We want a six-rotor folding drone frame for small contract crop sprayers who drive from field to field in a pickup. We sell it with its spray system and flight electronics. The customer adds rotors, batteries and a satellite receiver with compass. Plan on 300 a year. It carries 15 L (15 kg) and takes off at 35 kg at most. It has to spray anything from 1 to 1.5 L/min, and the tank outlet should be G1/4 so standard fittings go on.

The usual rotor kit has a 28 inch propeller, a motor held by four M4 screws on a circle of 30 to 44 mm, and a controller of 67 x 38 x 19 mm. It weighs about 0.6 kg a rotor, draws 16 A in hover and 45 A flat out, and then pulls twice its share of take-off weight. Batteries are two 6-cell 22 Ah packs in series, 206 x 91 x 64 mm each, 5 kg the pair. Our part should stay under 8.5 kg. Packed, without propellers, it must fit 1.15 x 1.15 m and 600 mm high. One person packs it by hand, without tools, in a few minutes, and nothing may flop about when it's carried at a 25 degree tilt. Landings are rough, so allow twice the full weight on the gear. Everything gets wet with spray chemicals.

I'd like it to cost us no more than about 1,200 dollars to make. We're a normal maker of drones and light machines: welding, printing, sheet work, turning, milling, routing and assembly in house, with regular suppliers for castings, composites, extrusions, forgings, mouldings, electronics and finishing.

## Design

I start with the rotor, because it sizes the arm. At 35 kg each rotor carries 35 x 9.81 / 6 = 57 N in hover, and 115 N flat out. A 28 inch propeller sweeps 711 mm. In a regular six the distance between neighbours equals the arm radius, so motors at 775 mm leave 64 mm between tips. Over the motor cups that makes 1,648 mm, far too wide for the pickup.

The arms could fold down or sideways. Folding down has one real merit: thrust holds the joint shut. But with the pin 22 mm under the arm axis, 454 mm above the floor, the cup's rim would reach 412 + 49 = 461 mm down, into the ground. Raising the body by 30 mm would clear the ground within the height limit, but would leave six motors hanging just above mud and stubble. So the arms fold sideways about vertical pins, 363 mm from the centre, through 115 degrees. All turn clockwise, so one pair of hinge halves serves all six arms. Folded, the motor axes lie on a 455 mm radius and the frame is 1.01 m across. The price is an order: the arms ahead must swing first, so the operator walks them round.

**What to make the long pieces from**

Carbon laminate would be the stiff answer, and the 1,200 dollar aim rules it out for two large plates, six arms, four legs and two braces. Aluminium of the same sizes has twice the density of phenolic laminate. Those pieces hold about 1.0 L of material, so it adds 1.4 kg and takes the frame from 8.1 to 9.5 kg, over the limit. I choose phenolic laminate, routed as plate and sawn as tube.

The outer arm is 30 mm tube with a 1.5 mm wall. Where it leaves the hinge it carries 115 N x 367 mm = 42 N m, which is 46 N/mm2 on 912 mm3. Whether the laminate bears that isn't shown: its bending strength, less fatigue and the peg's hole, must be set against it before release. Stiffness is the weak side: at 7 GPa the motor rises about 10 mm in hover.

**A joint that opens by hand and carries 48 N m**

At full throttle the hinge sees 115 N x 0.417 m = 48 N m. The butting faces are 33 mm high, so they try to open about their top edge against 48 / 0.0165 = 2.9 kN, shared by the pin on one side and the latch on the other: 1.45 kN each. A sleeve slid over the joint would need clearance to slide, and that clearance would be play at the motor. Instead each hinge half carries half of a 6 degree cone, and a ring pushed on to it wedges the faces together.

A lever on an M6 stud pushes the ring. With a single 28 mm arm, 50 N would give 1.4 N m and 1.55 kN of closing force, only 7 % more than full throttle needs. That is too little where an opening joint can bring the aircraft down, so I ask for 2.2 kN. At friction 0.15 this takes 2 x 2.2 x tan 14.5° = 1.14 kN of thrust, and I allow 2 N m at the lever. One arm of 40 mm would give that, but if left pointing outward it would stop the neighbour from folding past. So the lever has two arms of 28 mm, with 36 N on each. For this force the ring's wall is 3.6 mm thick and the stud is hardened. The cone locks itself, since tan 6° is 0.105 and the paste gives at least 0.12. The lever stays captive, and a circlip lets it draw the ring off again.

Four nested disc springs of 325 N press the knuckle against a friction washer. The drag is 2 x 1.3 kN x 0.17 x 3.9 mm = 1.7 N m. At 25 degrees an arm with its rotor, 0.85 kg taken wholly at the motor, needs 1.46 N m.

The hinge halves are milled from 7075. The pin's bores must lie within 0.05 mm of position to the butting faces for these to shut flat, so a casting or forging would need the same machining.

Inboard, the arm is an extruded 6063 section, 29 mm across flats. At the root collar's mouth it carries 63 N m, about 55 N/mm2. A collar alone would hold it over 34 mm, so a second clamp sits further in, and twelve screws into the two plates share the moment. The plates stand 44 mm apart and make the body a shallow box.

**Motor cups**

The cup is glass-filled nylon. At 1,800 a year a mould pays, and one shot gives bowl, neck, vents and bosses. The laminate disc on top has slots for M4 screws on circles of 30 to 44 mm. Below it, 23 mm of height takes the 19 mm controller, which lies on an aluminium cover that cools it. Leads and hose run inside the arm. Folding takes 45 mm of extra length, and a four-turn coil gives 60.

**Fifteen litres and two packs between four legs**

Packs on top of the body would add 64 mm to a 532 mm frame and use up the height. I hang the tank between the legs and lay the packs on a tray above it, with 24 mm left under the body. Bent stops give them 210 x 188 mm for 206 x 182. The filler sits on a side lobe, so the tank fills with the packs in place.

The tank is rotationally moulded HDPE, since its tool suits 300 a year better than a blow mould. The threaded necks are turned and spin-welded on. The caps are moulded plain and their threads cut on the lathe, which saves unscrewing cores. The filler's basket, with 0.9 mm slots, is printed in nylon. Large washers cover holes that allow for the tank's 1 % of scatter.

The legs lean out 20 degrees. At twice full weight each takes 172 N, and unbraced it would see up to 172 x 0.143 = 25 N m at its socket's mouth, 65 N/mm2. A brace between each pair of legs takes the spread and leaves about 5 N m. Skids see 172 N at their tips, 211 mm beyond the leg: 36 N m or 169 N/mm2, too much for laminate, so they are 7075 tube.

A bought 12 V diaphragm pump moves 0.56 mL a turn, 2 L/min at 3,600 rpm. Its bypass opens at 3.5 bar, where it needs 0.048 N m of the motor's 0.05. That assumes 65 % efficiency and is too close to rely on, so the motor's heating with all nozzles blocked is to be tested. Four nozzles of 0.39 L/min at 3 bar give 1.0 L/min at 1.3 bar and 1.5 at 2.8. They hang under the side and rear arms, behind the nose.

The packs plug into two 300 A inlets, linked in series, and a board in the body feeds six 60 A sockets.

**Putting it together**

The power board has its sockets and wires soldered on at the bench. It is then varnished on both faces, with the sockets' contacts masked, and checked for gaps under ultraviolet light. Collars, lower clamps, leg sockets and board go on the bottom plate. Each arm is built on the bench with its leads, pushed into its root and plugged in. Clamp caps, top plate and side panels close the body. Legs, tank, braces and skids follow, then the avionics and canopy. In service, cup covers come off from below for the motor screws, nozzle caps unscrew, and the suction screen draws out with the outlet cap off.

**Against the brief**

- 15 L: not yet met. I estimate 15.3 L of room, but 1 % of scatter in length is 3 % in volume, which can leave 14.8 L. The tank must grow to 15.5 L before its tool is made.
- 1 to 1.5 L/min: to be tested. The nozzles' rating gives it, with 0.7 bar left below the bypass for losses in hoses and check valves.
- G1/4 outlet: met, by a 13.16 x 1.337 mm thread, 9 mm deep, in the outlet cap.
- Rotor kit: met, with a 64 mm tip gap and 4 mm over the controller, which leaves room only for low-headed motor screws.
- Current: 270 A through 300 A inlets and 45 A through 60 A sockets. Heating of the board and the wires is to be tested.
- Packs: met, with 4 and 6 mm to spare.
- Frame under 8.5 kg: to be tested. I estimate 7.5 kg of pieces and 0.6 kg of wires and hoses.
- Take-off under 35 kg: met, 8.1 + 15 + 5 + 3.6 = 31.7 kg.
- Packed size: met, 1.01 m across and 532 mm high. That leaves 99 mm above the top plate for the satellite receiver's mast. Its compass would stand close to supply wires that carry 96 A in hover, so their field there must be worked out to set the mast's height.
- By hand, without tools: met, with 36 N on each end of a lever and 4 N at the motor to swing an arm. Whether six levers of five turns each, and the folding order, take only a few minutes is to be tested.
- Holding at 25 degrees: to be tested, as it rests on friction of 0.17.
- Full throttle: to be tested. The latch has about 50 % in hand, which rests on friction of 0.15 and on the operator's hand. Its paste must be renewed in service, so a tube of it must go with each frame, and isn't in the parts list yet.
- Landing at twice the weight: to be tested. Tubes are worked out, sockets and tees are not, and must be before release.
- Wet chemicals: to be tested. The body is vented, so the board is varnished.
- 1,200 dollars: not costed. Laminate, extrusions, the tank's simple tool and lathe-cut cap threads serve it. The canopy's mould is the hardest to justify at 300 a year.

One hazard stays open. No fuse lies before the rotors, and pulling a pack's plug is the only isolator. A short on a wet board could then start a fire, so no board is fitted before it is varnished and checked. A short in the rotors' wiring still meets no fuse. Either a main fuse that carries 270 A is added, or the buyer must be asked whether he accepts flying without one. And if the arms prove too springy, aluminium outer tubes alone add 0.37 kg. By my estimate that makes 8.47 kg, too near the limit to choose them before a frame has been weighed.

design.py (build123d, millimetres) builds the pieces and their assembly, and ends with product, the parts list, where each made piece names the folder of its shop programs. Part 1 of 3:

FILE: design.py
"""Six-arm folding spraying airframe, 15 L, with spray system and avionics. The nose points to -Y.
The buyer adds rotor motors with their controllers, propellers, two batteries, and a satellite receiver with compass on a mast at the nose."""

from collections import defaultdict
from functools import cache
from math import acos, atan2, cos, degrees, hypot, radians, sin, tan

from build123d import *


# ---- Main sizes ----
ARMS = 6
ARM_STEP = 360 // ARMS
ARM_ANGLES = range(0, 360, ARM_STEP)
SIDE_ANGLES = range(ARM_STEP // 2, 360, ARM_STEP)
RED_ARMS = (240, 300)
NOZZLE_ARMS = (0, 60, 120, 180)
MOTOR_R = 775
ARM_Z = 476
FOLD, FOLD_AHEAD = 115, (112, 85)
CLEAR = {2.5: 2.7, 3: 3.2, 4: 4.3, 6: 6.4}  # clearance holes by screw size
SOCKET_PLAY, SPAR_PLAY = 0.1, 0.3  # round a tube; round the inner arm, which is extruded to within 0.25
LEAD_IN = 0.4
DRAFT = 0.01  # of moulded bores, a side

# ---- Body ----
PLATE_T = 2.5
BAY = 44
FLOOR_Z, ROOF_Z = ARM_Z - BAY / 2, ARM_Z + BAY / 2
BELLY_Z, TOP_Z = FLOOR_Z - PLATE_T, ROOF_Z + PLATE_T
PLATE_FLAT, PLATE_NECK, PLATE_ROUND = 181, 33.5, 2.5
ROOT_R, ROOT_W = 203, 47
ROOT_SCREWS, ROOT_SCREW_Y = (196, 176, 156), 19.5
SIDE_POST_R, NOSE_POSTS = 158, ((-38.5, -120), (38.5, -120))
MAST_AT, MAST_PITCH, MAST_HOLE = (0, -141), 19, 2.5
HATCH_FLAT, DECK_FLAT, DECK_POST_R = 92, 90, 82
DECK_SLOT, DECK_SLOT_R, DECK_FEED = (12, 18), 68, (0, 72)
POST_D, POST_THREAD, POST_CHAMFER = 6, 9, 0.3
PANEL_T, PANEL_L, PANEL_OUT = 2, 146, 180.5
TAB_W, TAB_AT, TAB_PLAY = 12, 62, 1.3
PANEL_SCREW = (59.5, 15)
VENT_COLUMNS, VENT_PITCH, VENT_W, VENT_ROUND = 8, 11.4, 5.5, 1.6
VENT_ROWS = ((-14, 7), (0, 14), (14, 7))  # middle, height
GROMMET_HOLE, GROMMET_BORE, GROMMET_LIP, GROMMET_R = 10, 7, 1.5, 122
PUMP_LEAD_AT = (-42, 112)
CLIP_R, CLIP_BORE, CLIP_BAND, CLIP_REACH = 100, 8, (10, 1.2), 12  # a P-clip on a spacer keeps each arm's pull off its plug
INLET_AT, INLET_BODY, INLET_SCREWS, INLET_POLES = (20, -126), (18, 38), 48, 18  # a QS12 panel plug for each pack, away from the hoses
INLET_TURNS = (0, 180)  # plus lies at the rear on the +X side and at the front on the other, so that the packs are in series
BOARD_T, BOARD_FLAT, BOARD_ROUND, BOARD_SCREW, BOARD_LIFT = 2, 64, 8, (40, 23), 15
BOARD_Z = FLOOR_Z + BOARD_LIFT
SOCKET_R, SOCKET_PITCH, SOCKET_PIN = 54, 7.2, 2.7  # XT60PW-F
FEED_PADS, FEED_HOLE, FEED_D = ((12, -30), (-12, -30)), 6.4, 6  # plus and minus; each takes two 8 AWG wires
OUTLET_PADS, OUTLET_PITCH, OUTLET_HOLE = ((-12, 38), (12, 38)), 4.8, 1.6  # pump regulator, power module

# ---- Canopy ----
CANOPY_WALL, GASKET_T, GASKET_SQUEEZE = 2, 1.5, 0.5
CANOPY_Z = TOP_Z + GASKET_T - GASKET_SQUEEZE
CANOPY_FOOT, CANOPY_SHOULDER = (119, 19), (115.5, 18.5)  # a corner, along and across an arm
CANOPY_SKIRT, CANOPY_H, CANOPY_CROWN = 15.5, 30, 73.5
LIP_W, LIP_H = 2.5, 2
LUG_R, LUG_ANGLES, LUG_D = 117, (30, 150, 210, 330), 11
LUG_STOP = 6  # a foot under each lug lands on the plate and leaves the foam squeezed by a third
CATCH = (7, 8, 4)

# ---- Arms ----
SPAR_AF, SPAR_CUT, SPAR_ROUND, SPAR_WALL, SPAR_R = 29, 5, 5.5, 1.5, 150
SLEEVE_AF, SLEEVE_CUT = 33, 6
RIB_W, RIB_L, RIB_H, RIB_ROUND, RIB_BLEND = 10, 21, 7, 3.5, 3.2
PINCH_END, PINCH_Z = 4.5, -(SLEEVE_AF / 2 + RIB_H - RIB_ROUND)
SLIT, SAW_D, SAW_Z, SAW_REACH = 1.5, 40, -33, 17
COLLAR_T, WING_T, WING_IN, WING_ROUND = 13, 4, 54.5, 4.2
WING_GAP, WING_GAP_Y = (28, 18, 5.2), 39.5
COLLAR_WAIST, COLLAR_RELIEF, COLLAR_STEP = 26, 28, 3  # the flange is cut back between its corner lugs, at the sides and on top
PLATE_THREAD = 7
CLAMP_L, CLAMP_R, CLAMP_POST, CLAMP_WEB = 28, 166, 6.4, 2.5
CLAMP_GAP, CLAMP_THREAD = 1, 7  # between the halves
HINGE_R, WIRE_BORE, WIRE_ROUND = 358, 24, 2
INNER_L, INNER_FLANGE, OUTER_L, OUTER_FLANGE, FLANGE_ROUND = 49, 10, 50, 9, 3
OUTER_D = 36.8
PIVOT, PIN_D, PIN_PLAY = (4.5, -22), 5, 0.03
PIVOT_ZONE = 0.05  # position of the pin's bores to the butting faces, so that these shut flat
PIN_HEAD, PIN_KEY, PIN_CHAMFER = (6.5, 6), (3, 2.5), 0.5
PIN_SHANK, PIN_THREAD, PIN_RELIEF, PIN_UNDERCUT = 25, 8.5, (3, 1.4), (4.6, 0.5)
KNUCKLE_H, KNUCKLE_R, KNUCKLE_NOSE, KNUCKLE_BLEND = 16, 5.3, 4.5, 3.2  # stop nose
WASHER_T, SHIM_T = 1, 0.3  # friction washer below the knuckle, hard shim above it
# The lock nut draws the pin's head on to four nested disc springs: 1.3 kN, whose drag of 1.7 N m keeps a folded arm folded
SPRINGS, SPRING_D, SPRING_BORE, SPRING_T, SPRING_CONE, SPRING_TRAVEL = 4, 10, 5.2, 0.5, 0.25, 0.19
SPRING_Z = KNUCKLE_H / 2 + SHIM_T
SPRING_TOP = SPRING_Z + SPRINGS * SPRING_T + SPRING_CONE
FORK_GAP, FORK_END = (-KNUCKLE_H / 2 - WASHER_T, SPRING_TOP + 0.15), -28
# The lever pushes a ring, which does not turn, on to a self-locking cone: 2 N m shuts the joint with 2.2 kN, and full throttle opens it with 1.45 kN.
# Cone, hub face and thread are coated with waterproof, metal-free anti-seize paste, friction 0.12 to 0.15.
CONE_D, CONE_FLATS, CONE_ANGLE, CONE_ROOT, CONE_TIP = 18, 14, 6, 1, 22
CONE_FOOT = SLEEVE_AF / 2 + CONE_ROOT
CONE_DRAW = 0.02  # the outer half stands so far outboard, and stretches the tight ring
LATCH_BOSS, LATCH_NOTCH = 8, 8.4
RING_Y, RING_D, RING_H, RING_WEB, RING_BORE, RING_CHAMFER = 18.5, 25, 8.5, 1.8, 9.4, 0.8  # the tight ring has 1.4 of draw left for scatter and wear
LATCH_Y, LATCH_D, LATCH_PITCH, LATCH_TURNS = RING_Y + RING_H, 6, 1, 5
LEVER_HUB, LEVER_WELL, LEVER_LIFT = (14, 10.5), (8, 8.5), 0.5
LEVER_L, LEVER_W, LEVER_T, LEVER_END, LEVER_BLEND = 28, 4.5, 4.5, 6, 3.2
SPIGOT, CIRCLIP_GROOVE, CIRCLIP_T = (9, 3.6), (8.6, 1.1), 1  # DIN 471 9 x 1, by which the lever draws the ring off the cone
CIRCLIP_Z = -RING_WEB - 0.1 - CIRCLIP_GROOVE[1]
STUD_TAIL, STUD_HEAD, STUD_RELIEF, STUD_CHAMFER = (4, 7), (7.9, 3.2), (4.6, 1.5), 0.35
STUD_L = LATCH_Y + LEVER_HUB[1] - LEVER_WELL[1] + LATCH_TURNS * LATCH_PITCH - CONE_TIP
DRAG_RING, DRAG_GROOVE, DRAG_Z = (6, 1), (6.3, 1.4), 1.5  # O-ring 6 x 1 on the stud's head, which brakes the lever against vibration
TUBE_D, TUBE_WALL = 30, 1.5
PEG_D, PEG_L, PEG_WALL, HINGE_PEG, CUP_PEG = 3, 4, 0.6, 29, -80  # ISO 8752 spring pins, which set the motor face level
PEG_TOP = TUBE_D / 2 - TUBE_WALL + PEG_L  # they end flush with the bore, clear of the leads
SLACK_R, SLACK_PITCH, SLACK_TURNS, SLACK_FROM = 9, 72, 4, 403  # the hose is a set coil, the leads lie in it: it gives 60 mm for a fold of 45, and draws them back
LEAD_D, SIGNAL_D, ARM_HOSE_D = 4, 2.5, 6
LEAD_Z, SIGNAL_Z, ARM_HOSE_Z = 4.5, 7.5, -10  # where they leave the outer arm
BUSH_T, BUSH_GRIP = 3, 0.3

# ---- Motor cup and disc ----
CUP_R, CUP_SIDE, CUP_TOP, CUP_TOP_R, CUP_BOTTOM, CUP_BOTTOM_R = 49, 14.5, 19.5, 44, -5.5, 42.8
CUP_WALL, CUP_IN, CUP_SEAT = 2.5, 41.5, 17.5  # a controller of 67 x 38 x 19 lies crosswise on the cover, 4 below the disc
CUP_VENTS, CUP_VENT_STEP, CUP_VENT_R, CUP_VENT_SIZE = 13, 18, 45.7, (3.4, 10)
NECK_D, NECK_MOUTH, NECK_STOP = 35.5, -103, -62
VENT_WAY_R, VENT_WAY_SIZE, VENT_WAY_TOP = 42.7, (4.3, 6.5), 13  # from each vent into the bowl, and out below
NECK_END, NECK_END_SIZE, WAY_END_SIZE, NECK_END_Z = -43, (30, 22), (22, 16), 5.8
HOSE_WAY = 7  # the hose leaves under the neck, outside the controller's room
CORE_WALL, RIM_CORE = 2.2, (118, 162, 14.5)  # from and to (degrees), top
FAIRING = ((-72, 17.2, 3), (-64, 20, 9), (-52, 23.5, 12), (-41, 30, 14), (-30, 37.5, 14))  # x, half width, height
CUP_EAR_X, CUP_EAR_Z, CUP_EAR_H, CUP_SLIT = (-90, -73), -20.8, 24.5, 1.2
DISC_D, DISC_HOLE, DISC_SCREW_R, BOSS_D = 86, 17, 38.5, 7
DISC_WINDOW, DISC_WINDOW_R, DISC_WINDOW_ROUND = (10, 13), (30.5, 25), (2, 4)  # along the arm, and across it
MOTOR_SLOT, MOTOR_CIRCLES = 4.2, (30, 44)  # M4 motor screws
COVER_D, COVER_T, COVER_SLOT = 84, 2, 2.5
COVER_SLOTS = ((23, 40), (28.5, 36), (34, 28))  # from the middle, long
NOZZLE_D, NOZZLE_SCREWS, NOZZLE_FLANGE = 14, 24, 4

# ---- Landing gear ----
GEAR_D, GEAR_WALL = 20, 1.5
SKID_D, SKID_WALL, SKID_L, SKID_X = 18, 1, 586, 285
FOAM_D, FOAM_WALL, FOAM_L = 33, 8, 182
SKID_Z = FOAM_D / 2
END_CAP = (23, 3, 12)  # head across, head high, plug long
LEG_Y, LEG_LEAN, LEG_L = 82, 20, 442
LEG_TOP = (BELLY_Z - SKID_Z) / cos(radians(LEG_LEAN))  # along the leg, from the skid's axis to the bottom plate
BRACE_AT, BRACE_L, BRACKET_AT = 80, 485, 342
BRACE_GAP = SKID_X - BRACE_AT * sin(radians(LEG_LEAN)) - BRACE_L / 2
WEDGE_X, WEDGE_W, WEDGE_T, WEDGE_SCREW, WEDGE_THREAD = (-19, 16), 33, 11, 12, 9
WEDGE_POCKET = (9.5, 13, 2)  # takes a standoff's screw head: offset, across, deep
SOCKET_D, SOCKET_L, SOCKET_NOSE, SOCKET_PINCH, SOCKET_SEAT = 25, 46, 19, (-14.8, 6), (6, 3)
LEG_FOOT = LEG_TOP - WEDGE_T - LEG_L
LEG_BOLT = 10  # from the leg's top to the cross bolt by which it carries the tank in flight
TEE_WALL, TEE_GAP, TEE_EAR, TEE_EAR_T, TEE_EAR_AT, TEE_BOSS = 2.5, 0.3, 7.2, 4, 15.2, 8
SKID_TEE, BRACE_TEE = (30, 46), (42, 48)  # run, branch
BRACKET_L, BRACKET_D, BRACKET_W, BRACKET_EAR, BRACKET_GAP = 28, 26, 40, 4.5, 0.3
BRACKET_SCREW, TONGUE_W, TONGUE_T, TONGUE_END, BRACKET_BLEND = (16.3, 8), 14, 5, 8, 3.2

# ---- Tank ----
TANK_WALL, TANK_ROUND, TANK_PARTING = 2.5, 7, 306
TANK_FLOOR, TANK_DECK, SUMP_Z = 179, 360, 146
TANK_ROWS = ((TANK_FLOOR, 116, 114), (286, 159.5, 163), (TANK_PARTING, 160, 163.5), (326, 159.5, 163), (TANK_DECK, 122, 118))  # z, half width, half length
SUMP_ROWS = ((SUMP_Z, 52, -66, 14), (TANK_FLOOR + 14, 116, -114, 42))  # z, half width, front, rear
RIDGE_X, RIDGE_ROOT, RIDGE_FLANK = (39, 59), 100, 22
RIDGE_ROWS = ((181, 149), (TANK_PARTING, 170), (329, 168.5))  # z, reach
APRON_ROWS = ((180, 144), (TANK_PARTING, 162.5))
NOSE_INSERT = (18, -153, 329)  # for a lamp or camera bracket
LOBE_X, LOBE_R, LOBE_Z, LOBE_BLEND = 209, 39, (297, 340), 1
NOTCH_X, NOTCH_W, NOTCH_Z, NOTCH_ROUND, HANGER_X = 130, 40, 320, 5, 144
NICHE_W, NICHE_Z, HANGER_WAY = 28, 290, 12  # the tank lies on a washer in a niche; the bolt passes through a moulded tube
HANGER_SLEEVE = 10
WASHERS = {3: (9, 0.8), 4: (12, 1), 6: (18, 1.6)}  # ISO 7093: they cover holes that allow for the tank's 1 % of scatter
FILLER_D, FILLER_H, NECK_PITCH = 56, 23, 2
DRAIN_AT, DRAIN_D, DRAIN_H = (0, -26), 32, 17
NECK_LIP, NECK_STEP, NECK_FLANGE, NECK_RELIEF, NECK_CHAMFER = 4, 2, 2, 3, 1.3
CAP_WALL, CAP_TOP, CAP_SKIRT, CAP_FLARE, CAP_SHOULDER, CAP_DISH = 2.1, 3, 19.5, 0.6, 4.5, (24, 2)
CAP_CORE, CAP_LEDGE, CAP_LEAD, OUTLET_SKIRT, CAP_RIBS = 1.1, 1, 0.6, 15.5, 12
SEAL_T, SEAL_FITTED, SEAL_GRIP = 1.5, 1.25, 0.3
STRAINER, STRAINER_RIM, STRAINER_TAPER = (43, 55, 1.2), 47.4, 2  # across, deep, wall
STRAINER_SEAT, SCREEN_SEAT = (44, 2), (21, 4)  # bore and depth of a ledge in the filler neck and in the drain neck
BREATHER_AT, BREATHER_D, BREATHER_H = (0, 102), 11, 16  # lets out the air above the filler, so that the tank fills to 15 L
STRAINER_SLOT, STRAINER_SLOTS, STRAINER_ROWS, STRAINER_PITCH = (0.9, 13), 40, 3, 2.8
PORT_D, PORT_CORE, PORT_PITCH, PORT_L = 13.16, 11.8, 1.337, 9  # G1/4
INSERTS = {2.5: (3.5, 5), 3: (4, 5), 4: (5, 6)}  # across, long
INSERT_HEAD = (6, 0.6)  # the pump's feet are clamped on the heads of its inserts, so that the screws can't draw these out of the tank
PUMP_Z = TANK_FLOOR - INSERT_HEAD[1]
TRAY_T, TRAY_LIFT, TRAY_SIZE, TRAY_SCREW = 1.5, 2, (222, 224), (94, 103)
TRAY_SLOT = (7.5, 5)  # they point to the middle, as the tank shrinks
TRAY_Z = TANK_DECK + TRAY_LIFT + TRAY_T
TRAY_SHELF, HOSE_TEE_X, HOSE_TEE_Y = (150, 136), 61, 128
PAD, PAD_HOLE = (22, 18, 3), 12.6
# Two packs of 206 x 91 x 64 lie crosswise between six bent stops, each under a strap that rises at both its ends
STOP_X, STOP_Y, STOP_H, STOP_BEND, STOP_RELIEF = 105, 94, 10, 1.5, 2
END_STOP_W, SIDE_STOP_W, SIDE_STOP_AT = 52, 24, 38
STRAP_Y, STRAP_X, STRAP_W, STRAP_T, STRAP_SLOT = 46, 106, 20, 1.2, 4
PUMP_AT, PUMP_FEET, PUMP_HOLE = (0, 76), ((-60, 14), 27), 4.5
PUMP_AXIS, PUMP_BARB, PUMP_BARB_L, PUMP_BARB_D = -27, -60, 34, 6  # barbs for 8 x 6 hose

UP = (Align.CENTER, Align.CENTER, Align.MIN)
DOWN = (Align.CENTER, Align.CENTER, Align.MAX)
SIDES = (1, -1)
CORNERS = ((1, 1), (-1, 1), (-1, -1), (1, -1))


# ---- Geometry that pieces share ----
def turned(x, y, angle):
    a = radians(angle)
    return x * cos(a) - y * sin(a), x * sin(a) + y * cos(a)


def aim(at, way, x=None):
    """A place whose Z axis points the given way."""
    return Location(Plane(origin=at, x_dir=x, z_dir=way))


def rod(at, way, d, length, mode=Mode.ADD):
    with Locations(aim(at, way)):
        Cylinder(d / 2, length, align=UP, mode=mode)


def drill(at, way, d, depth):
    rod(at, way, d, depth, Mode.SUBTRACT)


def tap_blind(at, way, d, depth, pitch=0.5):
    """A blind thread, with its core hole five pitches deeper."""
    drill(at, way, d, depth)
    drill(at, way, d - pitch, depth + 5 * pitch)


def flare(at, way, d, size=LEAD_IN):
    """The lead-in chamfer of a bore."""
    with Locations(aim(at, way)):
        Cone(d / 2 + size, d / 2, size, align=UP, mode=Mode.SUBTRACT)


def outline(points, rounds=None, plane=Plane.XY):
    """A polygon; a point (x, y, r) has its corner rounded, the others take the common radius."""
    clockwise = sum(a[0] * b[1] - a[1] * b[0] for a, b in zip(points, [*points[1:], points[0]])) < 0
    with BuildSketch() as sketch:
        Polygon(*[p[:2] for p in points[::-1 if clockwise else 1]], align=None)
        for p in points:
            if radius := p[2] if len(p) > 2 else rounds:
                fillet(sketch.vertices().sort_by_distance((*p[:2], 0))[0], radius)
    return plane * sketch.face()


def octagon(across, cut, rounds=None, plane=Plane.XY):
    h = across / 2
    return outline([turned(h, y, a) for a in range(0, 360, 90) for y in (cut - h, h - cut)], rounds, plane)


def spar_section(grow=0, plane=Plane.XY):
    return octagon(SPAR_AF + 2 * grow, SPAR_CUT + 2 * grow * tan(radians(22.5)) / 2 ** 0.5, SPAR_ROUND + grow, plane)


def spar_socket(mouth, way, depth):
    """The eight-sided socket of an inner arm, with its lead-in."""
    grow = SPAR_PLAY / 2
    extrude(spar_section(grow, Plane.YZ.offset(mouth)), depth, dir=(way, 0, 0), mode=Mode.SUBTRACT)
    loft([spar_section(grow + LEAD_IN, Plane.YZ.offset(mouth)), spar_section(grow, Plane.YZ.offset(mouth + way * LEAD_IN))], ruled=True, mode=Mode.SUBTRACT)


def pinch_screws(mouth, way):
    return [mouth + way * u for u in (PINCH_END, RIB_L - PINCH_END)]


def pinch_rib(mouth, way, blend=True):
    """Two ears under a sleeve, slit along the middle: clear on the +Y side, tapped on the other."""
    top, bottom = -SLEEVE_AF / 2, -SLEEVE_AF / 2 - RIB_H
    tail = [(RIB_L, bottom, RIB_ROUND), (RIB_L, top, RIB_BLEND), (RIB_L + 4, top), (RIB_L + 4, top + 1)] if blend else [(RIB_L, bottom), (RIB_L, top + 1)]
    side = outline([(mouth + way * p[0], *p[1:]) for p in [(0, top + 1), (0, bottom, RIB_ROUND), *tail]], plane=Plane.XZ)
    extrude(side, RIB_W / 2, both=True)
    drill((mouth + way * RIB_L / 2, RIB_W, bottom), (0, -1, 0), 2 * RIB_BLEND, 2 * RIB_W)
    for x in pinch_screws(mouth, way):
        drill((x, 0, PINCH_Z), (0, 1, 0), CLEAR[3], RIB_W)
        drill((x, 0, PINCH_Z), (0, -1, 0), 3, RIB_W)


def saw_slit(start, end):
    with BuildSketch(Plane.XZ) as cut:
        SlotCenterPoint(((start[0] + end[0]) / 2, (start[1] + end[1]) / 2), end, SAW_D)
    extrude(cut.sketch, SLIT / 2, both=True, mode=Mode.SUBTRACT)


def sleeve_slit(mouth, way, reach=SAW_REACH):
    return (mouth - way * SAW_D / 2, SAW_Z), (mouth + way * reach, SAW_Z)


def faceted(rows, inset=0):
    """The convex body through rows of corners, with every facet moved inward by inset."""
    middle = sum((Vector(p) for row in rows for p in row), Vector()) / sum(map(len, rows))
    facets = [rows[0][:3], rows[-1][::len(rows[-1]) // 3][:3]]
    for low, high in zip(rows, rows[1:]):
        facets += [(low[k - 1], low[k], high[k]) for k in range(len(low))]
    body = Solid.make_box(2000, 2000, 2000, Plane(middle - Vector(1000, 1000, 1000)))
    for a, b, c in ([Vector(p) for p in facet] for facet in facets):
        normal = (b - a).cross(c - a).normalized()
        normal *= 1 if normal.dot(middle - a) > 0 else -1
        body = body.split(Plane(a + normal * inset, z_dir=normal), Keep.TOP)
    return body.clean()


def pebble(rows, core, radius):
    """The same body drawn in to its core and grown again, which rounds every edge."""
    return faceted(rows, core).offset_3d([], radius, kind=Kind.ARC)


def level(z, x0, x1, y0, y1):
    return [(x0, y0, z), (x1, y0, z), (x1, y1, z), (x0, y1, z)]


def tube(d, wall, length):
    with BuildSketch() as ring:
        Circle(d / 2)
        Circle(d / 2 - wall, mode=Mode.SUBTRACT)
    extrude(ring.sketch, length)


def spun(points, mode=Mode.ADD):
    """A profile of (radius, z) revolved about Z."""
    revolve(outline(points, plane=Plane.XZ), Axis.Z, mode=mode)


# ---- Body ----
def root_holes(radii=ROOT_SCREWS):
    return [turned(r, s * ROOT_SCREW_Y, a) for a in ARM_ANGLES for r in radii for s in SIDES]


def ring_of(r, angles):
    return [turned(r, 0, a) for a in angles]


SIDE_POSTS = [*ring_of(SIDE_POST_R, SIDE_ANGLES), *NOSE_POSTS]
LUG_POSTS, DECK_POSTS, PEG_SCREWS = ring_of(LUG_R, LUG_ANGLES), ring_of(DECK_POST_R, SIDE_ANGLES), ring_of(CLAMP_R, ARM_ANGLES)
BOARD_SCREWS = [(sx * BOARD_SCREW[0], sy * BOARD_SCREW[1]) for sx, sy in CORNERS]
WEDGE_R = SKID_X - LEG_TOP * sin(radians(LEG_LEAN))
WEDGE_SCREWS = [(sx * WEDGE_R + u * WEDGE_SCREW, sy * LEG_Y + v * WEDGE_SCREW) for sx, sy in CORNERS for u, v in CORNERS]
INLETS = [(s * INLET_AT[0], INLET_AT[1]) for s in SIDES]
INLET_HOLES = [(x, y + s * INLET_SCREWS / 2) for x, y in INLETS for s in SIDES]
CLIP_POSTS = [turned(CLIP_R, CLIP_REACH, a) for a in ARM_ANGLES]
GROMMETS = [*ring_of(GROMMET_R, NOZZLE_ARMS), PUMP_LEAD_AT]


def plate_outline():
    neck_r = (PLATE_FLAT - PLATE_NECK * sin(radians(ARM_STEP / 2))) / cos(radians(ARM_STEP / 2))
    corner = [(neck_r, -PLATE_NECK), (ROOT_R, -ROOT_W / 2), (ROOT_R, ROOT_W / 2), (neck_r, PLATE_NECK)]
    depth = PLATE_FLAT - PANEL_OUT + PANEL_T + 0.1
    with BuildSketch() as plate:
        add(outline([turned(*p, a) for a in ARM_ANGLES for p in corner], PLATE_ROUND))
        with PolarLocations(PLATE_FLAT, ARMS, ARM_STEP / 2):
            with Locations((0, TAB_AT), (0, -TAB_AT)):
                RectangleRounded(2 * depth, TAB_W + 2 * TAB_PLAY + 0.6, VENT_ROUND, mode=Mode.SUBTRACT)
    return plate.sketch


def hexagon(flat, rounds, angle=0):
    return outline(ring_of(flat / cos(radians(30)), range(angle, 360, 60)), rounds)


def make_top_plate():
    with BuildPart() as plate:
        with BuildSketch():
            add(plate_outline())
            add(hexagon(HATCH_FLAT, 14), mode=Mode.SUBTRACT)
            with Locations(*root_holes(), *SIDE_POSTS, *LUG_POSTS):
                Circle(CLEAR[3] / 2, mode=Mode.SUBTRACT)
            with Locations(MAST_AT):
                Circle(MAST_HOLE / 2, mode=Mode.SUBTRACT)
                with GridLocations(MAST_PITCH, MAST_PITCH, 2, 2):
                    Circle(MAST_HOLE / 2, mode=Mode.SUBTRACT)
        extrude(amount=PLATE_T)
    return plate.part


def make_bottom_plate():
    with BuildPart() as plate:
        with BuildSketch():
            add(plate_outline())
            with Locations(*root_holes(), *SIDE_POSTS, *LUG_POSTS, *DECK_POSTS, *BOARD_SCREWS, *CLIP_POSTS, *WEDGE_SCREWS, *INLET_HOLES, *PEG_SCREWS):
                Circle(CLEAR[3] / 2, mode=Mode.SUBTRACT)
            with Locations(*GROMMETS):
                Circle(GROMMET_HOLE / 2, mode=Mode.SUBTRACT)
            with Locations(*INLETS):
                RectangleRounded(INLET_BODY[0] + 0.4, INLET_BODY[1] + 0.4, 3, mode=Mode.SUBTRACT)
        extrude(amount=PLATE_T)
    return plate.part


def make_side_panel():
    with BuildPart() as panel:
        with BuildSketch() as sketch:
            Rectangle(PANEL_L, BAY - 0.1)
            with Locations((TAB_AT, 0), (-TAB_AT, 0)):
                Rectangle(TAB_W, BAY + 2 * PLATE_T)
            for middle, height in VENT_ROWS:
                with Locations((0, middle)), GridLocations(VENT_PITCH, 1, VENT_COLUMNS, 1):
                    RectangleRounded(VENT_W, height, VENT_ROUND, mode=Mode.SUBTRACT)
            with GridLocations(2 * PANEL_SCREW[0], 2 * PANEL_SCREW[1], 2, 2):
                Circle(CLEAR[2.5] / 2, mode=Mode.SUBTRACT)
            fillet([v for v in sketch.vertices() if abs(abs(v.Y) - BAY / 2) < 0.1 and abs(v.X) < PANEL_L / 2 - 1], 1.1)
        extrude(amount=PANEL_T)
    return panel.part


def make_deck():
    with BuildPart() as deck:
        with BuildSketch():
            add(hexagon(DECK_FLAT, 12))
            with PolarLocations(DECK_SLOT_R, ARMS):
                RectangleRounded(*DECK_SLOT, 3, mode=Mode.SUBTRACT)
            with Locations(DECK_FEED):
                RectangleRounded(14, 10, 3, mode=Mode.SUBTRACT)
            with Locations(*DECK_POSTS):
                Circle(CLEAR[3] / 2, mode=Mode.SUBTRACT)
        extrude(amount=PLATE_T)
    return deck.part


def make_standoff():
    with BuildPart() as post:
        Cylinder(POST_D / 2, BAY, align=UP)
        chamfer(post.edges().filter_by(GeomType.CIRCLE), POST_CHAMFER)
        tap_blind((0, 0, 0), (0, 0, 1), 3, POST_THREAD)
        tap_blind((0, 0, BAY), (0, 0, -1), 3, POST_THREAD)
    return post.part


def board_outline():
    return hexagon(BOARD_FLAT, BOARD_ROUND, ARM_STEP // 2)


def make_power_board():
    """Varnished on both faces once its sockets and wires are soldered on."""
    with BuildPart() as board:
        with BuildSketch():
            add(board_outline())
            with Locations(*BOARD_SCREWS):
                Circle(CLEAR[3] / 2, mode=Mode.SUBTRACT)
            with PolarLocations(SOCKET_R, ARMS), GridLocations(1, SOCKET_PITCH, 1, 2):
                Circle(SOCKET_PIN / 2, mode=Mode.SUBTRACT)
            with Locations(*FEED_PADS):
                Circle(FEED_HOLE / 2, mode=Mode.SUBTRACT)
            with Locations(*OUTLET_PADS), GridLocations(OUTLET_PITCH, 1, 2, 1):
                Circle(OUTLET_HOLE / 2, mode=Mode.SUBTRACT)
        extrude(amount=BOARD_T)
    return board.part


def canopy_ring(corner, z):
    return [(*turned(corner[0], s * corner[1], a), z) for a in ARM_ANGLES for s in (-1, 1)]


def canopy_dome(inset=0):
    """Skirt, six sloping facets with triangles between them, and the flat crown. The room inside runs out below."""
    crown = canopy_ring((CANOPY_CROWN, 0), CANOPY_H)
    drop = 2 * inset / CANOPY_SKIRT
    foot = [f + (f - s) * drop for f, s in zip(CANOPY_FOOT, CANOPY_SHOULDER)]
    return faceted([canopy_ring(foot, -2 * inset), canopy_ring(CANOPY_SHOULDER, CANOPY_SKIRT), crown], inset)


def canopy_rim(grow):
    return outline([p[:2] for p in canopy_ring((CANOPY_FOOT[0] + grow, CANOPY_FOOT[1] + grow * tan(radians(15))), 0)])


def canopy_flange(hole):
    with BuildSketch() as flange:
        add(canopy_rim(LIP_W))
        with Locations(*LUG_POSTS):
            Circle(LUG_D / 2)
            Circle(hole / 2, mode=Mode.SUBTRACT)
    return flange.sketch


def make_canopy():
    with BuildPart() as canopy:
        add(canopy_dome())
        extrude(canopy_flange(CLEAR[3]), LIP_H)
        with BuildSketch(), Locations(*LUG_POSTS):
            Circle(LUG_STOP / 2)
            Circle(CLEAR[3] / 2, mode=Mode.SUBTRACT)
        extrude(amount=TOP_Z - CANOPY_Z)
        with BuildSketch(Plane((0, 2 - LUG_R + CATCH[1] / 2, 0))):
            Rectangle(*CATCH[:2])  # thumb catch at the nose
        extrude(amount=CATCH[2], taper=3)
        add(canopy_dome(CANOPY_WALL), mode=Mode.SUBTRACT)
    return canopy.part


def make_canopy_gasket():
    with BuildPart() as gasket:
        with BuildSketch():
            add(canopy_flange(LUG_STOP + 0.4))
            add(canopy_rim(-4), mode=Mode.SUBTRACT)
        extrude(amount=GASKET_T)
    return gasket.part


# ---- Arm root; X runs outward from the collar's face ----
def on_panel(out, along):
    """A point by its distance from the centre and along the neighbouring side panel, as the root collar sees it."""
    x, y = turned(out, -along, ARM_STEP / 2)
    return x - ROOT_R, y


def collar_plan():
    face, lean = PANEL_OUT - PANEL_T, tan(radians(ARM_STEP / 2))
    (x0, y0), (x1, y1) = on_panel(face, WING_IN), on_panel(face - WING_T, WING_IN)
    half = [(0, ROOT_W / 2), (x0 + (y0 - ROOT_W / 2) * lean, ROOT_W / 2, WING_ROUND), (x0, y0), (x1, y1), (-COLLAR_T, y1 - (-COLLAR_T - x1) / lean, WING_ROUND)]
    return outline(half + [(p[0], -p[1], *p[2:]) for p in half[::-1]])


def wing_holes():
    """Place and direction of the panel screws' threads."""
    (x, y), (u, v) = on_panel(PANEL_OUT - PANEL_T, PANEL_SCREW[0]), turned(-1, 0, ARM_STEP / 2)
    return [((x, s * y, z * PANEL_SCREW[1]), (u, s * v, 0)) for s, z in CORNERS]


COLLAR_SLIT = sleeve_slit(RIB_L, -1, 12)
WAIST_CUTS = [(s * (SLEEVE_AF + COLLAR_WAIST) / 2, 0) for s in SIDES]


def make_root_collar():
    with BuildPart() as collar:
        extrude(collar_plan(), BAY / 2, both=True)
        with BuildSketch(Plane.YZ):
            with Locations(*[(s * WING_GAP_Y, 0) for s in SIDES]):
                RectangleRounded(*WING_GAP)
        extrude(amount=-BAY, mode=Mode.SUBTRACT)
        with BuildSketch(Plane.YZ), Locations(*WAIST_CUTS):
            RectangleRounded(COLLAR_WAIST, COLLAR_WAIST, WING_GAP[2])
        extrude(amount=-COLLAR_STEP, mode=Mode.SUBTRACT)
        with Locations((0, 0, BAY / 2)):
            Box(2 * COLLAR_T, COLLAR_RELIEF, COLLAR_STEP, align=DOWN, mode=Mode.SUBTRACT)
        extrude(octagon(SLEEVE_AF, SLEEVE_CUT, plane=Plane.YZ), RIB_L)
        pinch_rib(RIB_L, -1, blend=False)
        spar_socket(RIB_L, -1, BAY)
        saw_slit(*COLLAR_SLIT)
        for s, z in CORNERS:
            tap_blind((ROOT_SCREWS[0] - ROOT_R, s * ROOT_SCREW_Y, z * BAY / 2), (0, 0, -z), 3, PLATE_THREAD)
        for at, way in wing_holes():
            drill(at, way, 2.5, WING_T + 1)
    return collar.part


def clamp_section(side):
    """The upper or lower half of a split sleeve: two posts for the plates' screws, and a keel. It bears on the arm's flat, and clears its sides."""
    inner, outer, web = ROOT_SCREW_Y - CLAMP_POST / 2, ROOT_SCREW_Y + CLAMP_POST / 2, SPAR_AF / 2 + CLAMP_WEB
    half = [(outer, CLAMP_GAP / 2), (outer, BAY / 2), (inner, BAY / 2), (inner, web), (CLAMP_POST / 2, web), (CLAMP_POST / 2, BAY / 2)]
    with BuildSketch() as section:
        add(outline([(y, side * z) for y, z in half] + [(-y, side * z) for y, z in half[::-1]], 0.8))
        with Locations((0, -side * SPAR_PLAY / 2)):
            add(spar_section(SPAR_PLAY / 2), mode=Mode.SUBTRACT)
    return section.sketch


CLAMP_SCREWS = [(r - CLAMP_R, s * ROOT_SCREW_Y) for r in ROOT_SCREWS[1:] for s in SIDES]


def make_root_clamp():
    """Tapped from below for the bottom plate, and from above for the screws that draw the cap on to the arm. A screw in the keel pegs the arm."""
    with BuildPart() as clamp:
        extrude(Plane.YZ * clamp_section(-1), CLAMP_L / 2, both=True)
        for x, y in CLAMP_SCREWS:
            tap_blind((x, y, -BAY / 2), (0, 0, 1), 3, CLAMP_THREAD)
            tap_blind((x, y, -CLAMP_GAP / 2), (0, 0, -1), 3, CLAMP_THREAD)
        drill((0, 0, 0), (0, 0, -1), 3, BAY)
    return clamp.part


def make_clamp_cap():
    with BuildPart() as cap:
        extrude(Plane.YZ * clamp_section(1), CLAMP_L / 2, both=True)
        for x, y in CLAMP_SCREWS:
            drill((x, y, 0), (0, 0, 1), CLEAR[3], BAY)
    return cap.part


SPAR_L = HINGE_R - INNER_FLANGE - SPAR_R


def spar_profile():
    with BuildSketch() as section:
        add(spar_section())
        add(spar_section(-SPAR_WALL), mode=Mode.SUBTRACT)
    return section.sketch


def make_inner_arm():
    with BuildPart() as arm:
        extrude(Plane.YZ * spar_profile(), SPAR_L)
        drill((CLAMP_R - SPAR_R, 0, 0), (0, 0, -1), CLEAR[3], SPAR_AF)
    return arm.part


# ---- Fold hinge; X runs outward from the butting faces ----
def cone_radius(y):
    return CONE_D / 2 - (y - CONE_FOOT) * tan(radians(CONE_ANGLE))


def latch_cone(keep, draw=0):
    """Half of the cone under the latch ring, split at the butting faces, with a rounded root. Its flats put the ring's pressure along the arm."""
    with BuildPart() as cone:
        for grow, top in ((CONE_ROOT + 0.05, SLEEVE_AF / 2), (0, CONE_TIP)):
            with BuildSketch(Plane.XZ.offset(1 - SLEEVE_AF / 2)):
                Circle(CONE_D / 2 + grow)
                Rectangle(2 * CONE_D, CONE_FLATS + 2 * grow, mode=Mode.INTERSECT)
            extrude(amount=SLEEVE_AF / 2 - 1 - top)
        fillet(cone.edges(Select.NEW), CONE_ROOT)
        revolve(outline([(CONE_D / 2, CONE_FOOT), (CONE_D, CONE_FOOT), (CONE_D, CONE_TIP), (cone_radius(CONE_TIP), CONE_TIP)]), Axis.Y, mode=Mode.SUBTRACT)
        split(bisect_by=Plane.YZ.offset(-draw), keep=keep)
    return cone.part


def wire_bore(way, length):
    """The leads' way through a hinge half. They bend over its rounded mouth when the arm is folded."""
    r = WIRE_BORE / 2
    side = [(way * length, 0), (way * length, r), (0, r, WIRE_ROUND), (0, r + WIRE_ROUND + 0.5), (-way, r + WIRE_ROUND + 0.5), (-way, 0)]
    revolve(outline(side), Axis.X, mode=Mode.SUBTRACT)


def knuckle_plan():
    """Round about the pin, then a straight nose on which the fork's root lands at full fold."""
    side = -SLEEVE_AF / 2
    u, v = turned(side - PIVOT[1], -KNUCKLE_NOSE, 90 - FOLD)
    nose, top = (PIVOT[0] + u, PIVOT[1] + v), PIVOT[1] + KNUCKLE_R
    leave = degrees(atan2(v, u) + acos(KNUCKLE_R / hypot(u, v)))
    arc = [Vector(PIVOT) + Vector(turned(KNUCKLE_R, 0, a)) for a in (leave, (leave + 90) / 2, 90)]
    root = (2 - INNER_FLANGE, side)
    with BuildSketch() as plan:
        with BuildLine():
            Polyline(arc[2], (0, top), (0, side + 1), (-INNER_FLANGE, side + 1), (-INNER_FLANGE, side), root, (0, nose[1]), nose, arc[0])
            ThreePointArc(*arc)
        make_face()
        fillet(plan.vertices().sort_by_distance((*root, 0))[0], KNUCKLE_BLEND)
        fillet(plan.vertices().sort_by_distance((0, nose[1], 0))[0], FLANGE_ROUND)
    return plan.sketch


def make_inner_hinge():
    with BuildPart() as half:
        with BuildSketch(Plane.YZ):
            RectangleRounded(SLEEVE_AF, SLEEVE_AF, FLANGE_ROUND)
        extrude(amount=-INNER_FLANGE)
        extrude(octagon(SLEEVE_AF, SLEEVE_CUT, plane=Plane.YZ), -INNER_L)
        extrude(knuckle_plan(), KNUCKLE_H / 2, both=True)
        add(latch_cone(Keep.BOTTOM))
        pinch_rib(-INNER_L, 1)
        spar_socket(-INNER_L, 1, INNER_L - INNER_FLANGE)
        wire_bore(-1, INNER_L)
        rod((0, CONE_TIP, 0), (0, -1, 0), LATCH_BOSS, CONE_TIP - WIRE_BORE / 2 - WIRE_ROUND)
        saw_slit(*sleeve_slit(-INNER_L, 1))
        drill((*PIVOT, KNUCKLE_H), (0, 0, -1), PIN_D, 2 * KNUCKLE_H)
        drill((0, 0, 0), (0, 1, 0), STUD_TAIL[0], CONE_TIP)
    return half.part


def make_outer_hinge():
    h = SLEEVE_AF / 2
    with BuildPart() as half:
        extrude(outline([(0, h), (0, FORK_END, FLANGE_ROUND), (OUTER_FLANGE, FORK_END, FLANGE_ROUND), (OUTER_FLANGE, h)]), h, both=True)
        fillet(half.edges().filter_by(Axis.X).group_by(Axis.Y)[-1], FLANGE_ROUND)
        with Locations((0, -h, FORK_GAP[0])):
            Box(3 * OUTER_FLANGE, h, FORK_GAP[1] - FORK_GAP[0], align=(Align.CENTER, Align.MAX, Align.MIN), mode=Mode.SUBTRACT)
        with BuildSketch(Plane.YZ.offset(OUTER_FLANGE)):
            Circle(OUTER_D / 2)
            Rectangle(SLEEVE_AF, SLEEVE_AF, mode=Mode.INTERSECT)
        extrude(amount=OUTER_L - OUTER_FLANGE)
        with Locations((CONE_DRAW, 0, 0)):
            add(latch_cone(Keep.TOP, CONE_DRAW))
        pinch_rib(OUTER_L, -1)
        drill((OUTER_L, 0, 0), (-1, 0, 0), TUBE_D + SOCKET_PLAY, OUTER_L - OUTER_FLANGE)
        flare((OUTER_L, 0, 0), (-1, 0, 0), TUBE_D + SOCKET_PLAY)
        wire_bore(1, OUTER_L)
        drill((0, 0, 0), (0, 1, 0), LATCH_NOTCH, CONE_TIP)
        saw_slit(*sleeve_slit(OUTER_L, -1))
        drill((*PIVOT, 0), (0, 0, -1), PIN_D, h)
        drill((*PIVOT, 0), (0, 0, 1), PIN_HEAD[0], h)
        drill((HINGE_PEG, 0, 0), (0, 0, 1), PEG_D, SLEEVE_AF)
    return half.part


def key_socket(top):
    with BuildSketch(Plane.XY.offset(top)) as key:
        RegularPolygon(PIN_KEY[0] / 2, 6, major_radius=False)
    extrude(key.sketch, -PIN_KEY[1], mode=Mode.SUBTRACT)
    drill((0, 0, top), (0, 0, -1), PIN_KEY[0] - 0.01, PIN_KEY[1] + 0.5)


def make_hinge_pin():
    """Hardened and ground: at full throttle it carries 1.45 kN. Its head slides in the upper cheek, and bears on the disc springs."""
    r, head, top, end = (PIN_D - PIN_PLAY) / 2, (PIN_HEAD[0] - PIN_PLAY) / 2, PIN_HEAD[1], -PIN_SHANK - PIN_THREAD
    neck, (waist, under) = -PIN_SHANK - PIN_RELIEF[1], PIN_UNDERCUT
    with BuildPart() as pin:
        spun([(0, top), (head - PIN_CHAMFER, top), (head, top - PIN_CHAMFER), (head, 0),
              (waist / 2, 0), (waist / 2, -under), (r, -under), (r, 0.3 - PIN_SHANK), (r - 0.3, -PIN_SHANK),
              (PIN_RELIEF[0] / 2, -PIN_SHANK), (PIN_RELIEF[0] / 2, neck), (2, neck), (2, end + PIN_CHAMFER), (2 - PIN_CHAMFER, end), (0, end)])
        key_socket(top)
    return pin.part


def make_latch_lever():
    """Two arms, turned like a tap. Its hub bears on the ring at z = 0."""
    with BuildPart() as lever:
        with BuildSketch(Plane.XY.offset(LEVER_LIFT)) as blade:
            Circle(LEVER_HUB[0] / 2)
            Rectangle(2 * LEVER_L, LEVER_W)
            with Locations((LEVER_L, 0), (-LEVER_L, 0)):
                Circle(LEVER_END / 2)
            fillet([v for v in blade.vertices() if abs(abs(v.Y) - LEVER_W / 2) < 0.01], LEVER_BLEND)
        extrude(amount=LEVER_T)
        Cylinder(LEVER_HUB[0] / 2, LEVER_HUB[1], align=UP)
        r, root, above = SPIGOT[0] / 2, CIRCLIP_GROOVE[0] / 2, CIRCLIP_Z + CIRCLIP_GROOVE[1]
        spun([(0, 0), (r, 0), (r, above), (root, above), (root, CIRCLIP_Z), (r, CIRCLIP_Z), (r, -SPIGOT[1]), (0, -SPIGOT[1])])
        drill((0, 0, LEVER_HUB[1]), (0, 0, -1), *LEVER_WELL)
        flare((0, 0, LEVER_HUB[1]), (0, 0, -1), LEVER_WELL[0])
        drill((0, 0, -SPIGOT[1]), (0, 0, 1), LATCH_D, LEVER_HUB[1])
    return lever.part


RING_DEPTH = RING_H - RING_WEB


def make_latch_ring():
    """It floats on the lever's spigot, so that it bears alike on both halves of the cone and does not bend the stud."""
    r = RING_D / 2
    with BuildPart() as ring:
        spun([(cone_radius(RING_Y) + LEAD_IN, 0), (r - RING_CHAMFER, 0), (r, RING_CHAMFER), (r, RING_H - RING_CHAMFER), (r - RING_CHAMFER, RING_H),
              (RING_BORE / 2, RING_H), (RING_BORE / 2, RING_DEPTH), (cone_radius(RING_Y + RING_DEPTH), RING_DEPTH), (cone_radius(RING_Y + LEAD_IN), LEAD_IN)])
    return ring.part


def make_latch_stud():
    """Hardened. Its tail is tightened into the inner hinge up to the shoulder at z = 0; its head stops the open lever."""
    tail, r, head, c = STUD_TAIL[0] / 2, LATCH_D / 2, STUD_HEAD[0] / 2, STUD_CHAMFER
    neck, top = STUD_L - STUD_RELIEF[1], STUD_L + STUD_HEAD[1]
    low, high = (STUD_L + DRAG_Z + s * DRAG_GROOVE[1] / 2 for s in (-1, 1))
    with BuildPart() as stud:
        spun([(0, -STUD_TAIL[1]), (tail - c, -STUD_TAIL[1]), (tail, c - STUD_TAIL[1]), (tail, -PIN_RELIEF[1]), (PIN_RELIEF[0] / 2, -PIN_RELIEF[1]), (PIN_RELIEF[0] / 2, 0),
              (r - c, 0), (r, c), (r, neck), (STUD_RELIEF[0] / 2, neck), (STUD_RELIEF[0] / 2, STUD_L), (head, STUD_L),
              (head, low), (DRAG_GROOVE[0] / 2, low), (DRAG_GROOVE[0] / 2, high), (head, high), (head, top - c), (head - c, top), (0, top)])
        key_socket(top)
    return stud.part

# ---- Outer arm ----
TUBE_R = HINGE_R + OUTER_FLANGE
TUBE_L = MOTOR_R + NECK_STOP - BUSH_T - TUBE_R
TUBE_HOLES = (HINGE_PEG - OUTER_FLANGE, MOTOR_R + CUP_PEG - TUBE_R)


def make_outer_arm():
    with BuildPart() as arm:
        tube(TUBE_D, TUBE_WALL, TUBE_L)
        for z in TUBE_HOLES:
            drill((0, 0, z), (1, 0, 0), CLEAR[PEG_D], TUBE_D)
    return arm.part


STRANDS = ((SOCKET_PITCH / 2, LEAD_Z, LEAD_D), (-SOCKET_PITCH / 2, LEAD_Z, LEAD_D), (0, SIGNAL_Z, SIGNAL_D), (0, ARM_HOSE_Z, ARM_HOSE_D))  # y, z, across


def make_lead_bush():
    """Pressed into the cup's socket ahead of the tube, it grips leads and hose, and keeps spray out of the arm"""
    with BuildPart() as bush:
        with BuildSketch():
            Circle(TUBE_D / 2 + BUSH_GRIP)
            for y, z, d in STRANDS:
                with Locations((y, z)):
                    Circle((d - BUSH_GRIP) / 2, mode=Mode.SUBTRACT)
        extrude(amount=BUSH_T)
    return bush.part


def oval_at(x, width, height, z=0):
    return Face(Wire.make_ellipse(width / 2, height / 2, Plane((x, 0, z), (0, 1, 0), (1, 0, 0))))


def disc_at(x, d):
    return Face(Wire.make_circle(d / 2, Plane((x, 0, 0), (0, 1, 0), (1, 0, 0))))


def vent_places(r):
    return PolarLocations(r, CUP_VENTS, -CUP_VENT_STEP * (CUP_VENTS // 2), CUP_VENT_STEP * CUP_VENTS)


DISC_SCREWS = ring_of(DISC_SCREW_R, range(45, 360, 90))
NOZZLE_HOLES = [(0, s * NOZZLE_SCREWS / 2) for s in SIDES]


def fairing_section(x, w, h, foot=0):
    return outline([(0.05 * foot - w, foot), (w - 0.05 * foot, foot), (w - 0.05 * h, h, 0.6 * h), (0.05 * h - w, h, 0.6 * h)], plane=Plane.YZ.offset(x))


@cache
def cup_skin():
    """Bowl, neck, fairing and pinch ears, still solid."""
    with BuildPart() as skin:
        spun([(0, CUP_BOTTOM), (CUP_BOTTOM_R, CUP_BOTTOM), (CUP_R, 0), (CUP_R - 0.3, CUP_SIDE), (CUP_TOP_R, CUP_TOP), (0, CUP_TOP)])
        rod((NECK_MOUTH, 0, 0), (1, 0, 0), NECK_D, NECK_STOP + 3 - NECK_MOUTH)
        loft([disc_at(NECK_STOP + 3, NECK_D), oval_at(NECK_END, *NECK_END_SIZE, NECK_END_Z)], ruled=True)
        loft([fairing_section(*row) for row in FAIRING])
        ear = outline([(NECK_MOUTH + 2, -12), (NECK_MOUTH + 3, -CUP_EAR_H, 3), (CUP_EAR_X[1] + 5, -CUP_EAR_H, 3), (NECK_STOP + 4, -14), (NECK_STOP + 4, -12)], plane=Plane.XZ)
        with BuildPart():
            extrude(ear, RIB_W, both=True)
            extrude(outline([(-RIB_W / 2 - 0.2, -10), (0.1 - RIB_W / 2, -27), (RIB_W / 2 - 0.1, -27), (RIB_W / 2 + 0.2, -10)], plane=Plane.YZ), NECK_MOUTH, mode=Mode.INTERSECT)
    return skin.part


@cache
def cup_room():
    """The hollow between disc and cover, with its four bosses, and the vents of the rim."""
    with BuildPart() as room:
        spun([(0, CUP_BOTTOM), (CUP_IN - 0.4, CUP_BOTTOM), (CUP_IN, CUP_SEAT), (DISC_D / 2 + 0.15, CUP_SEAT), (DISC_D / 2 + 0.2, CUP_TOP + 1), (0, CUP_TOP + 1)])
        with BuildSketch(Plane.XY.offset(CUP_SEAT)):  # the seat stops where the neck comes in
            Circle(DISC_D / 2 + 0.15)
            Rectangle(DISC_D, WAY_END_SIZE[0] + 6, align=(Align.MAX, Align.CENTER), mode=Mode.INTERSECT)
        extrude(amount=CUP_WALL - CUP_SEAT, taper=0.6)
        for x, y in DISC_SCREWS:
            with Locations((x, y, CUP_SEAT)):
                Cone(BOSS_D / 2 + 0.3, BOSS_D / 2, CUP_SEAT - CUP_BOTTOM, align=DOWN, mode=Mode.SUBTRACT)
                Cylinder(INSERTS[2.5][0] / 2, INSERTS[2.5][1], align=DOWN)
                Cone(1.45, 1.7, CUP_SEAT - CUP_BOTTOM - INSERTS[2.5][1], align=DOWN)
        with BuildSketch(Plane.XY.offset(CUP_TOP + 1)), vent_places(CUP_VENT_R):
            Rectangle(*CUP_VENT_SIZE)
        extrude(amount=-CUP_TOP, taper=0.7)
    return room.part


@cache
def cup_bore():
    """The tube's socket as it is moulded, with draft, the leads' way on into the bowl, and the hose's way out."""
    depth = NECK_STOP - NECK_MOUTH
    with BuildPart() as bore:
        with Locations(aim((NECK_MOUTH, 0, 0), (1, 0, 0))):
            Cone(TUBE_D / 2, TUBE_D / 2 - DRAFT * depth, depth, align=UP)
            Cone(TUBE_D / 2 + 0.7, TUBE_D / 2 - 0.1, 0.8, align=UP)
        throat = oval_at(NECK_END, *WAY_END_SIZE, NECK_END_Z)
        loft([disc_at(NECK_STOP, TUBE_D - 1.6), disc_at(NECK_STOP + 2, TUBE_D - 1.8), throat, oval_at(NECK_END + 7, *[d - 0.3 for d in WAY_END_SIZE], NECK_END_Z)], ruled=True)
        with Locations(aim((NECK_STOP, 0, ARM_HOSE_Z), (1, 0, 0))):
            Cone(HOSE_WAY / 2 + 0.2, HOSE_WAY / 2, NECK_END - NECK_STOP, align=UP)
    return bore.part


@cache
def fairing_core():
    """The pocket under one wing of the fairing, which runs on under the rim."""
    (start, end, top), foot, inner = RIM_CORE, -CUP_EAR_H, CUP_IN + CORE_WALL - 0.2
    neck = [(-41, WAY_END_SIZE[0] / 2 + 2), (-59.5, TUBE_D / 2 + 1)]
    with BuildPart() as core:
        loft([fairing_section(x, w - CORE_WALL, h - CORE_WALL, foot) for x, w, h in FAIRING[1:]])
        extrude(outline([*neck, (neck[1][0], CUP_R), (0, CUP_R), (0, neck[0][1])], plane=Plane.XY.offset(foot)), top - foot, taper=0.6, mode=Mode.INTERSECT)
        with BuildSketch(Plane.XY.offset(foot)):
            Circle(CUP_R - CORE_WALL)
            add(outline([(0, 0), *ring_of(2 * CUP_R, (start, end))]), mode=Mode.INTERSECT)
        extrude(amount=top - foot, taper=0.6)
        with Locations((0, 0, foot)):
            Cone(inner - 0.2, inner + 0.2, top - foot, align=UP, mode=Mode.SUBTRACT)
    return core.part


@cache
def cup_underside():
    """Cored pockets under the fairing and the plain part of the rim, the pinch slit, the vents' ways, and the seats of the cover's inserts"""
    with BuildPart() as cores:
        add(fairing_core())
        mirror(fairing_core(), Plane.XZ)
        extrude(outline([(NECK_MOUTH - 1, 0.1 + CUP_SLIT / 2), (NECK_MOUTH - 1, -0.1 - CUP_SLIT / 2), (NECK_STOP - 3, -0.1 - CUP_SLIT / 2), (NECK_STOP - 3, 0.1 + CUP_SLIT / 2)],
                        plane=Plane.XY.offset(-CUP_EAR_H - 1)), 12, taper=0.7)
        with BuildSketch(Plane.XY.offset(CUP_BOTTOM - 1)), vent_places(VENT_WAY_R):
            Rectangle(*VENT_WAY_SIZE)
        extrude(amount=VENT_WAY_TOP - CUP_BOTTOM + 1, taper=0.7)
        for x, y in DISC_SCREWS:
            rod((x, y, CUP_BOTTOM), (0, 0, 1), *INSERTS[2.5])
    return cores.part


def cup_moulding():
    with BuildPart() as cup:
        add(cup_skin())
        for hollow in (cup_room(), cup_bore(), cup_underside()):
            add(hollow, mode=Mode.SUBTRACT)
    return cup.part


def make_motor_cup():
    with BuildPart() as cup:
        add(cup_moulding())
        drill((NECK_MOUTH, 0, 0), (1, 0, 0), TUBE_D + SOCKET_PLAY, NECK_STOP - NECK_MOUTH)
        for x in CUP_EAR_X:
            drill((x, RIB_W, CUP_EAR_Z), (0, -1, 0), CLEAR[3], 2 * RIB_W)
        drill((CUP_PEG, 0, 0), (0, 0, 1), PEG_D, NECK_D)
    return cup.part


DISC_SINK = 5.6  # ISO 10642 M2.5


def make_motor_disc():
    with BuildPart() as disc:
        with BuildSketch():
            Circle(DISC_D / 2)
            Circle(DISC_HOLE / 2, mode=Mode.SUBTRACT)
            u, v = DISC_WINDOW[0] / 2, DISC_WINDOW[1] / 2
            for angle, r, outer in zip((0, 90), DISC_WINDOW_R, DISC_WINDOW_ROUND):
                with PolarLocations(r, 2, angle):
                    add(outline([(-u, -v), (u, -v, outer), (u, v, outer), (-u, v)], DISC_WINDOW_ROUND[0]), mode=Mode.SUBTRACT)
            with PolarLocations(sum(MOTOR_CIRCLES) / 4, 4, 45):
                SlotCenterToCenter((MOTOR_CIRCLES[1] - MOTOR_CIRCLES[0]) / 2, MOTOR_SLOT, mode=Mode.SUBTRACT)
        extrude(amount=PLATE_T)
        with Locations(*[(x, y, PLATE_T) for x, y in DISC_SCREWS]):
            CounterSinkHole(CLEAR[2.5] / 2, DISC_SINK / 2, counter_sink_angle=90)
    return disc.part


def cover_plan():
    with BuildSketch() as plan:
        Circle(COVER_D / 2)
        with Locations(*DISC_SCREWS):
            Circle(CLEAR[2.5] / 2, mode=Mode.SUBTRACT)
        for x, length in COVER_SLOTS:
            with Locations((x, 0), (-x, 0)):
                SlotOverall(length, COVER_SLOT, rotation=90, mode=Mode.SUBTRACT)
    return plan.sketch


def make_cup_cover():
    """It comes off for the motor's screws, cools the controller that is bonded to it, and carries the nozzle outside"""
    with BuildPart() as cover:
        extrude(cover_plan(), COVER_T)
        for x, y in NOZZLE_HOLES:
            drill((x, y, 0), (0, 0, 1), 3, COVER_T)
    return cover.part


# ---- Landing gear; on a leg, Z runs up the leg and X outward ----
def wedge_top():
    return Plane((0, 0, 0), (cos(radians(LEG_LEAN)), 0, -sin(radians(LEG_LEAN))), (sin(radians(LEG_LEAN)), 0, cos(radians(LEG_LEAN))))


SOCKET_SLIT = ((-SAW_D / 2 - 8, -SOCKET_L - SAW_D / 2), (-SAW_D / 2 - 8, -SOCKET_L + 13))


def make_leg_socket():
    top, r = wedge_top(), SOCKET_D / 2
    with BuildPart() as socket:
        with BuildSketch(Plane.XY.offset(-WEDGE_T)):
            with Locations((sum(WEDGE_X) / 2, 0)):
                RectangleRounded(WEDGE_X[1] - WEDGE_X[0], WEDGE_W, 3)
        extrude(amount=2 * WEDGE_T)
        split(bisect_by=top, keep=Keep.BOTTOM)
        with BuildSketch(Plane.XY.offset(-SOCKET_L)):
            Circle(r)
            touch = turned(r, 0, 128)
            add(outline([touch, (-SOCKET_NOSE, SLIT, 1), (-SOCKET_NOSE, -SLIT, 1), (touch[0], -touch[1])]))
        extrude(amount=SOCKET_L - WEDGE_T)
        drill((0, 0, -SOCKET_L), (0, 0, 1), GEAR_D + SOCKET_PLAY, SOCKET_L - WEDGE_T)
        flare((0, 0, -SOCKET_L), (0, 0, 1), GEAR_D + SOCKET_PLAY)
        x, z = SOCKET_PINCH[0], SOCKET_PINCH[1] - SOCKET_L
        drill((x, SOCKET_SEAT[1], z), (0, 1, 0), SOCKET_SEAT[0], r)
        drill((x, 0, z), (0, 1, 0), CLEAR[3], r)
        drill((x, 0, z), (0, -1, 0), 3, r)
        saw_slit(*SOCKET_SLIT)
        drill((0, -SOCKET_D, -WEDGE_T - LEG_BOLT), (0, 1, 0), CLEAR[3], 2 * SOCKET_D)
        for u, v in CORNERS:
            tap_blind(top.from_local_coords((u * WEDGE_SCREW, v * WEDGE_SCREW)), -top.z_dir, 3, WEDGE_THREAD)
        drill(top.from_local_coords((WEDGE_POCKET[0], 0)), -top.z_dir, *WEDGE_POCKET[1:])
    return socket.part


LEG_HOLES = (BRACE_AT - LEG_FOOT, LEG_L - LEG_BOLT)


def make_leg():
    with BuildPart() as leg:
        tube(GEAR_D, GEAR_WALL, LEG_L)
        for z in LEG_HOLES:
            drill((0, GEAR_D, z), (0, -1, 0), CLEAR[3], 2 * GEAR_D)
    return leg.part


def make_brace():
    with BuildPart() as brace:
        tube(GEAR_D, GEAR_WALL, BRACE_L)
    return brace.part


def make_skid():
    with BuildPart() as skid:
        tube(SKID_D, SKID_WALL, SKID_L)
        for s in SIDES:
            drill((SKID_D, 0, SKID_L / 2 + s * LEG_Y), (-1, 0, 0), CLEAR[3], 2 * SKID_D)
    return skid.part


def make_foam_sleeve():
    with BuildPart() as sleeve:
        tube(FOAM_D, FOAM_WALL, FOAM_L)
    return sleeve.part


def make_end_cap():
    r, (d, head, plug) = SKID_D / 2 - SKID_WALL + 0.4, END_CAP
    with BuildPart() as cap:
        spun([(0, head), (d / 2, head, 2), (d / 2, 0), (r, 0), (r - 0.1, 1.5 - plug), (r - 1, -plug), (r - 2.8, -plug), (r - 3.1, 0), (0, 0)])
    return cap.part


def tee_ears(branch, angle):
    return [turned(branch - 6, s * TEE_EAR_AT, angle) for s in SIDES]
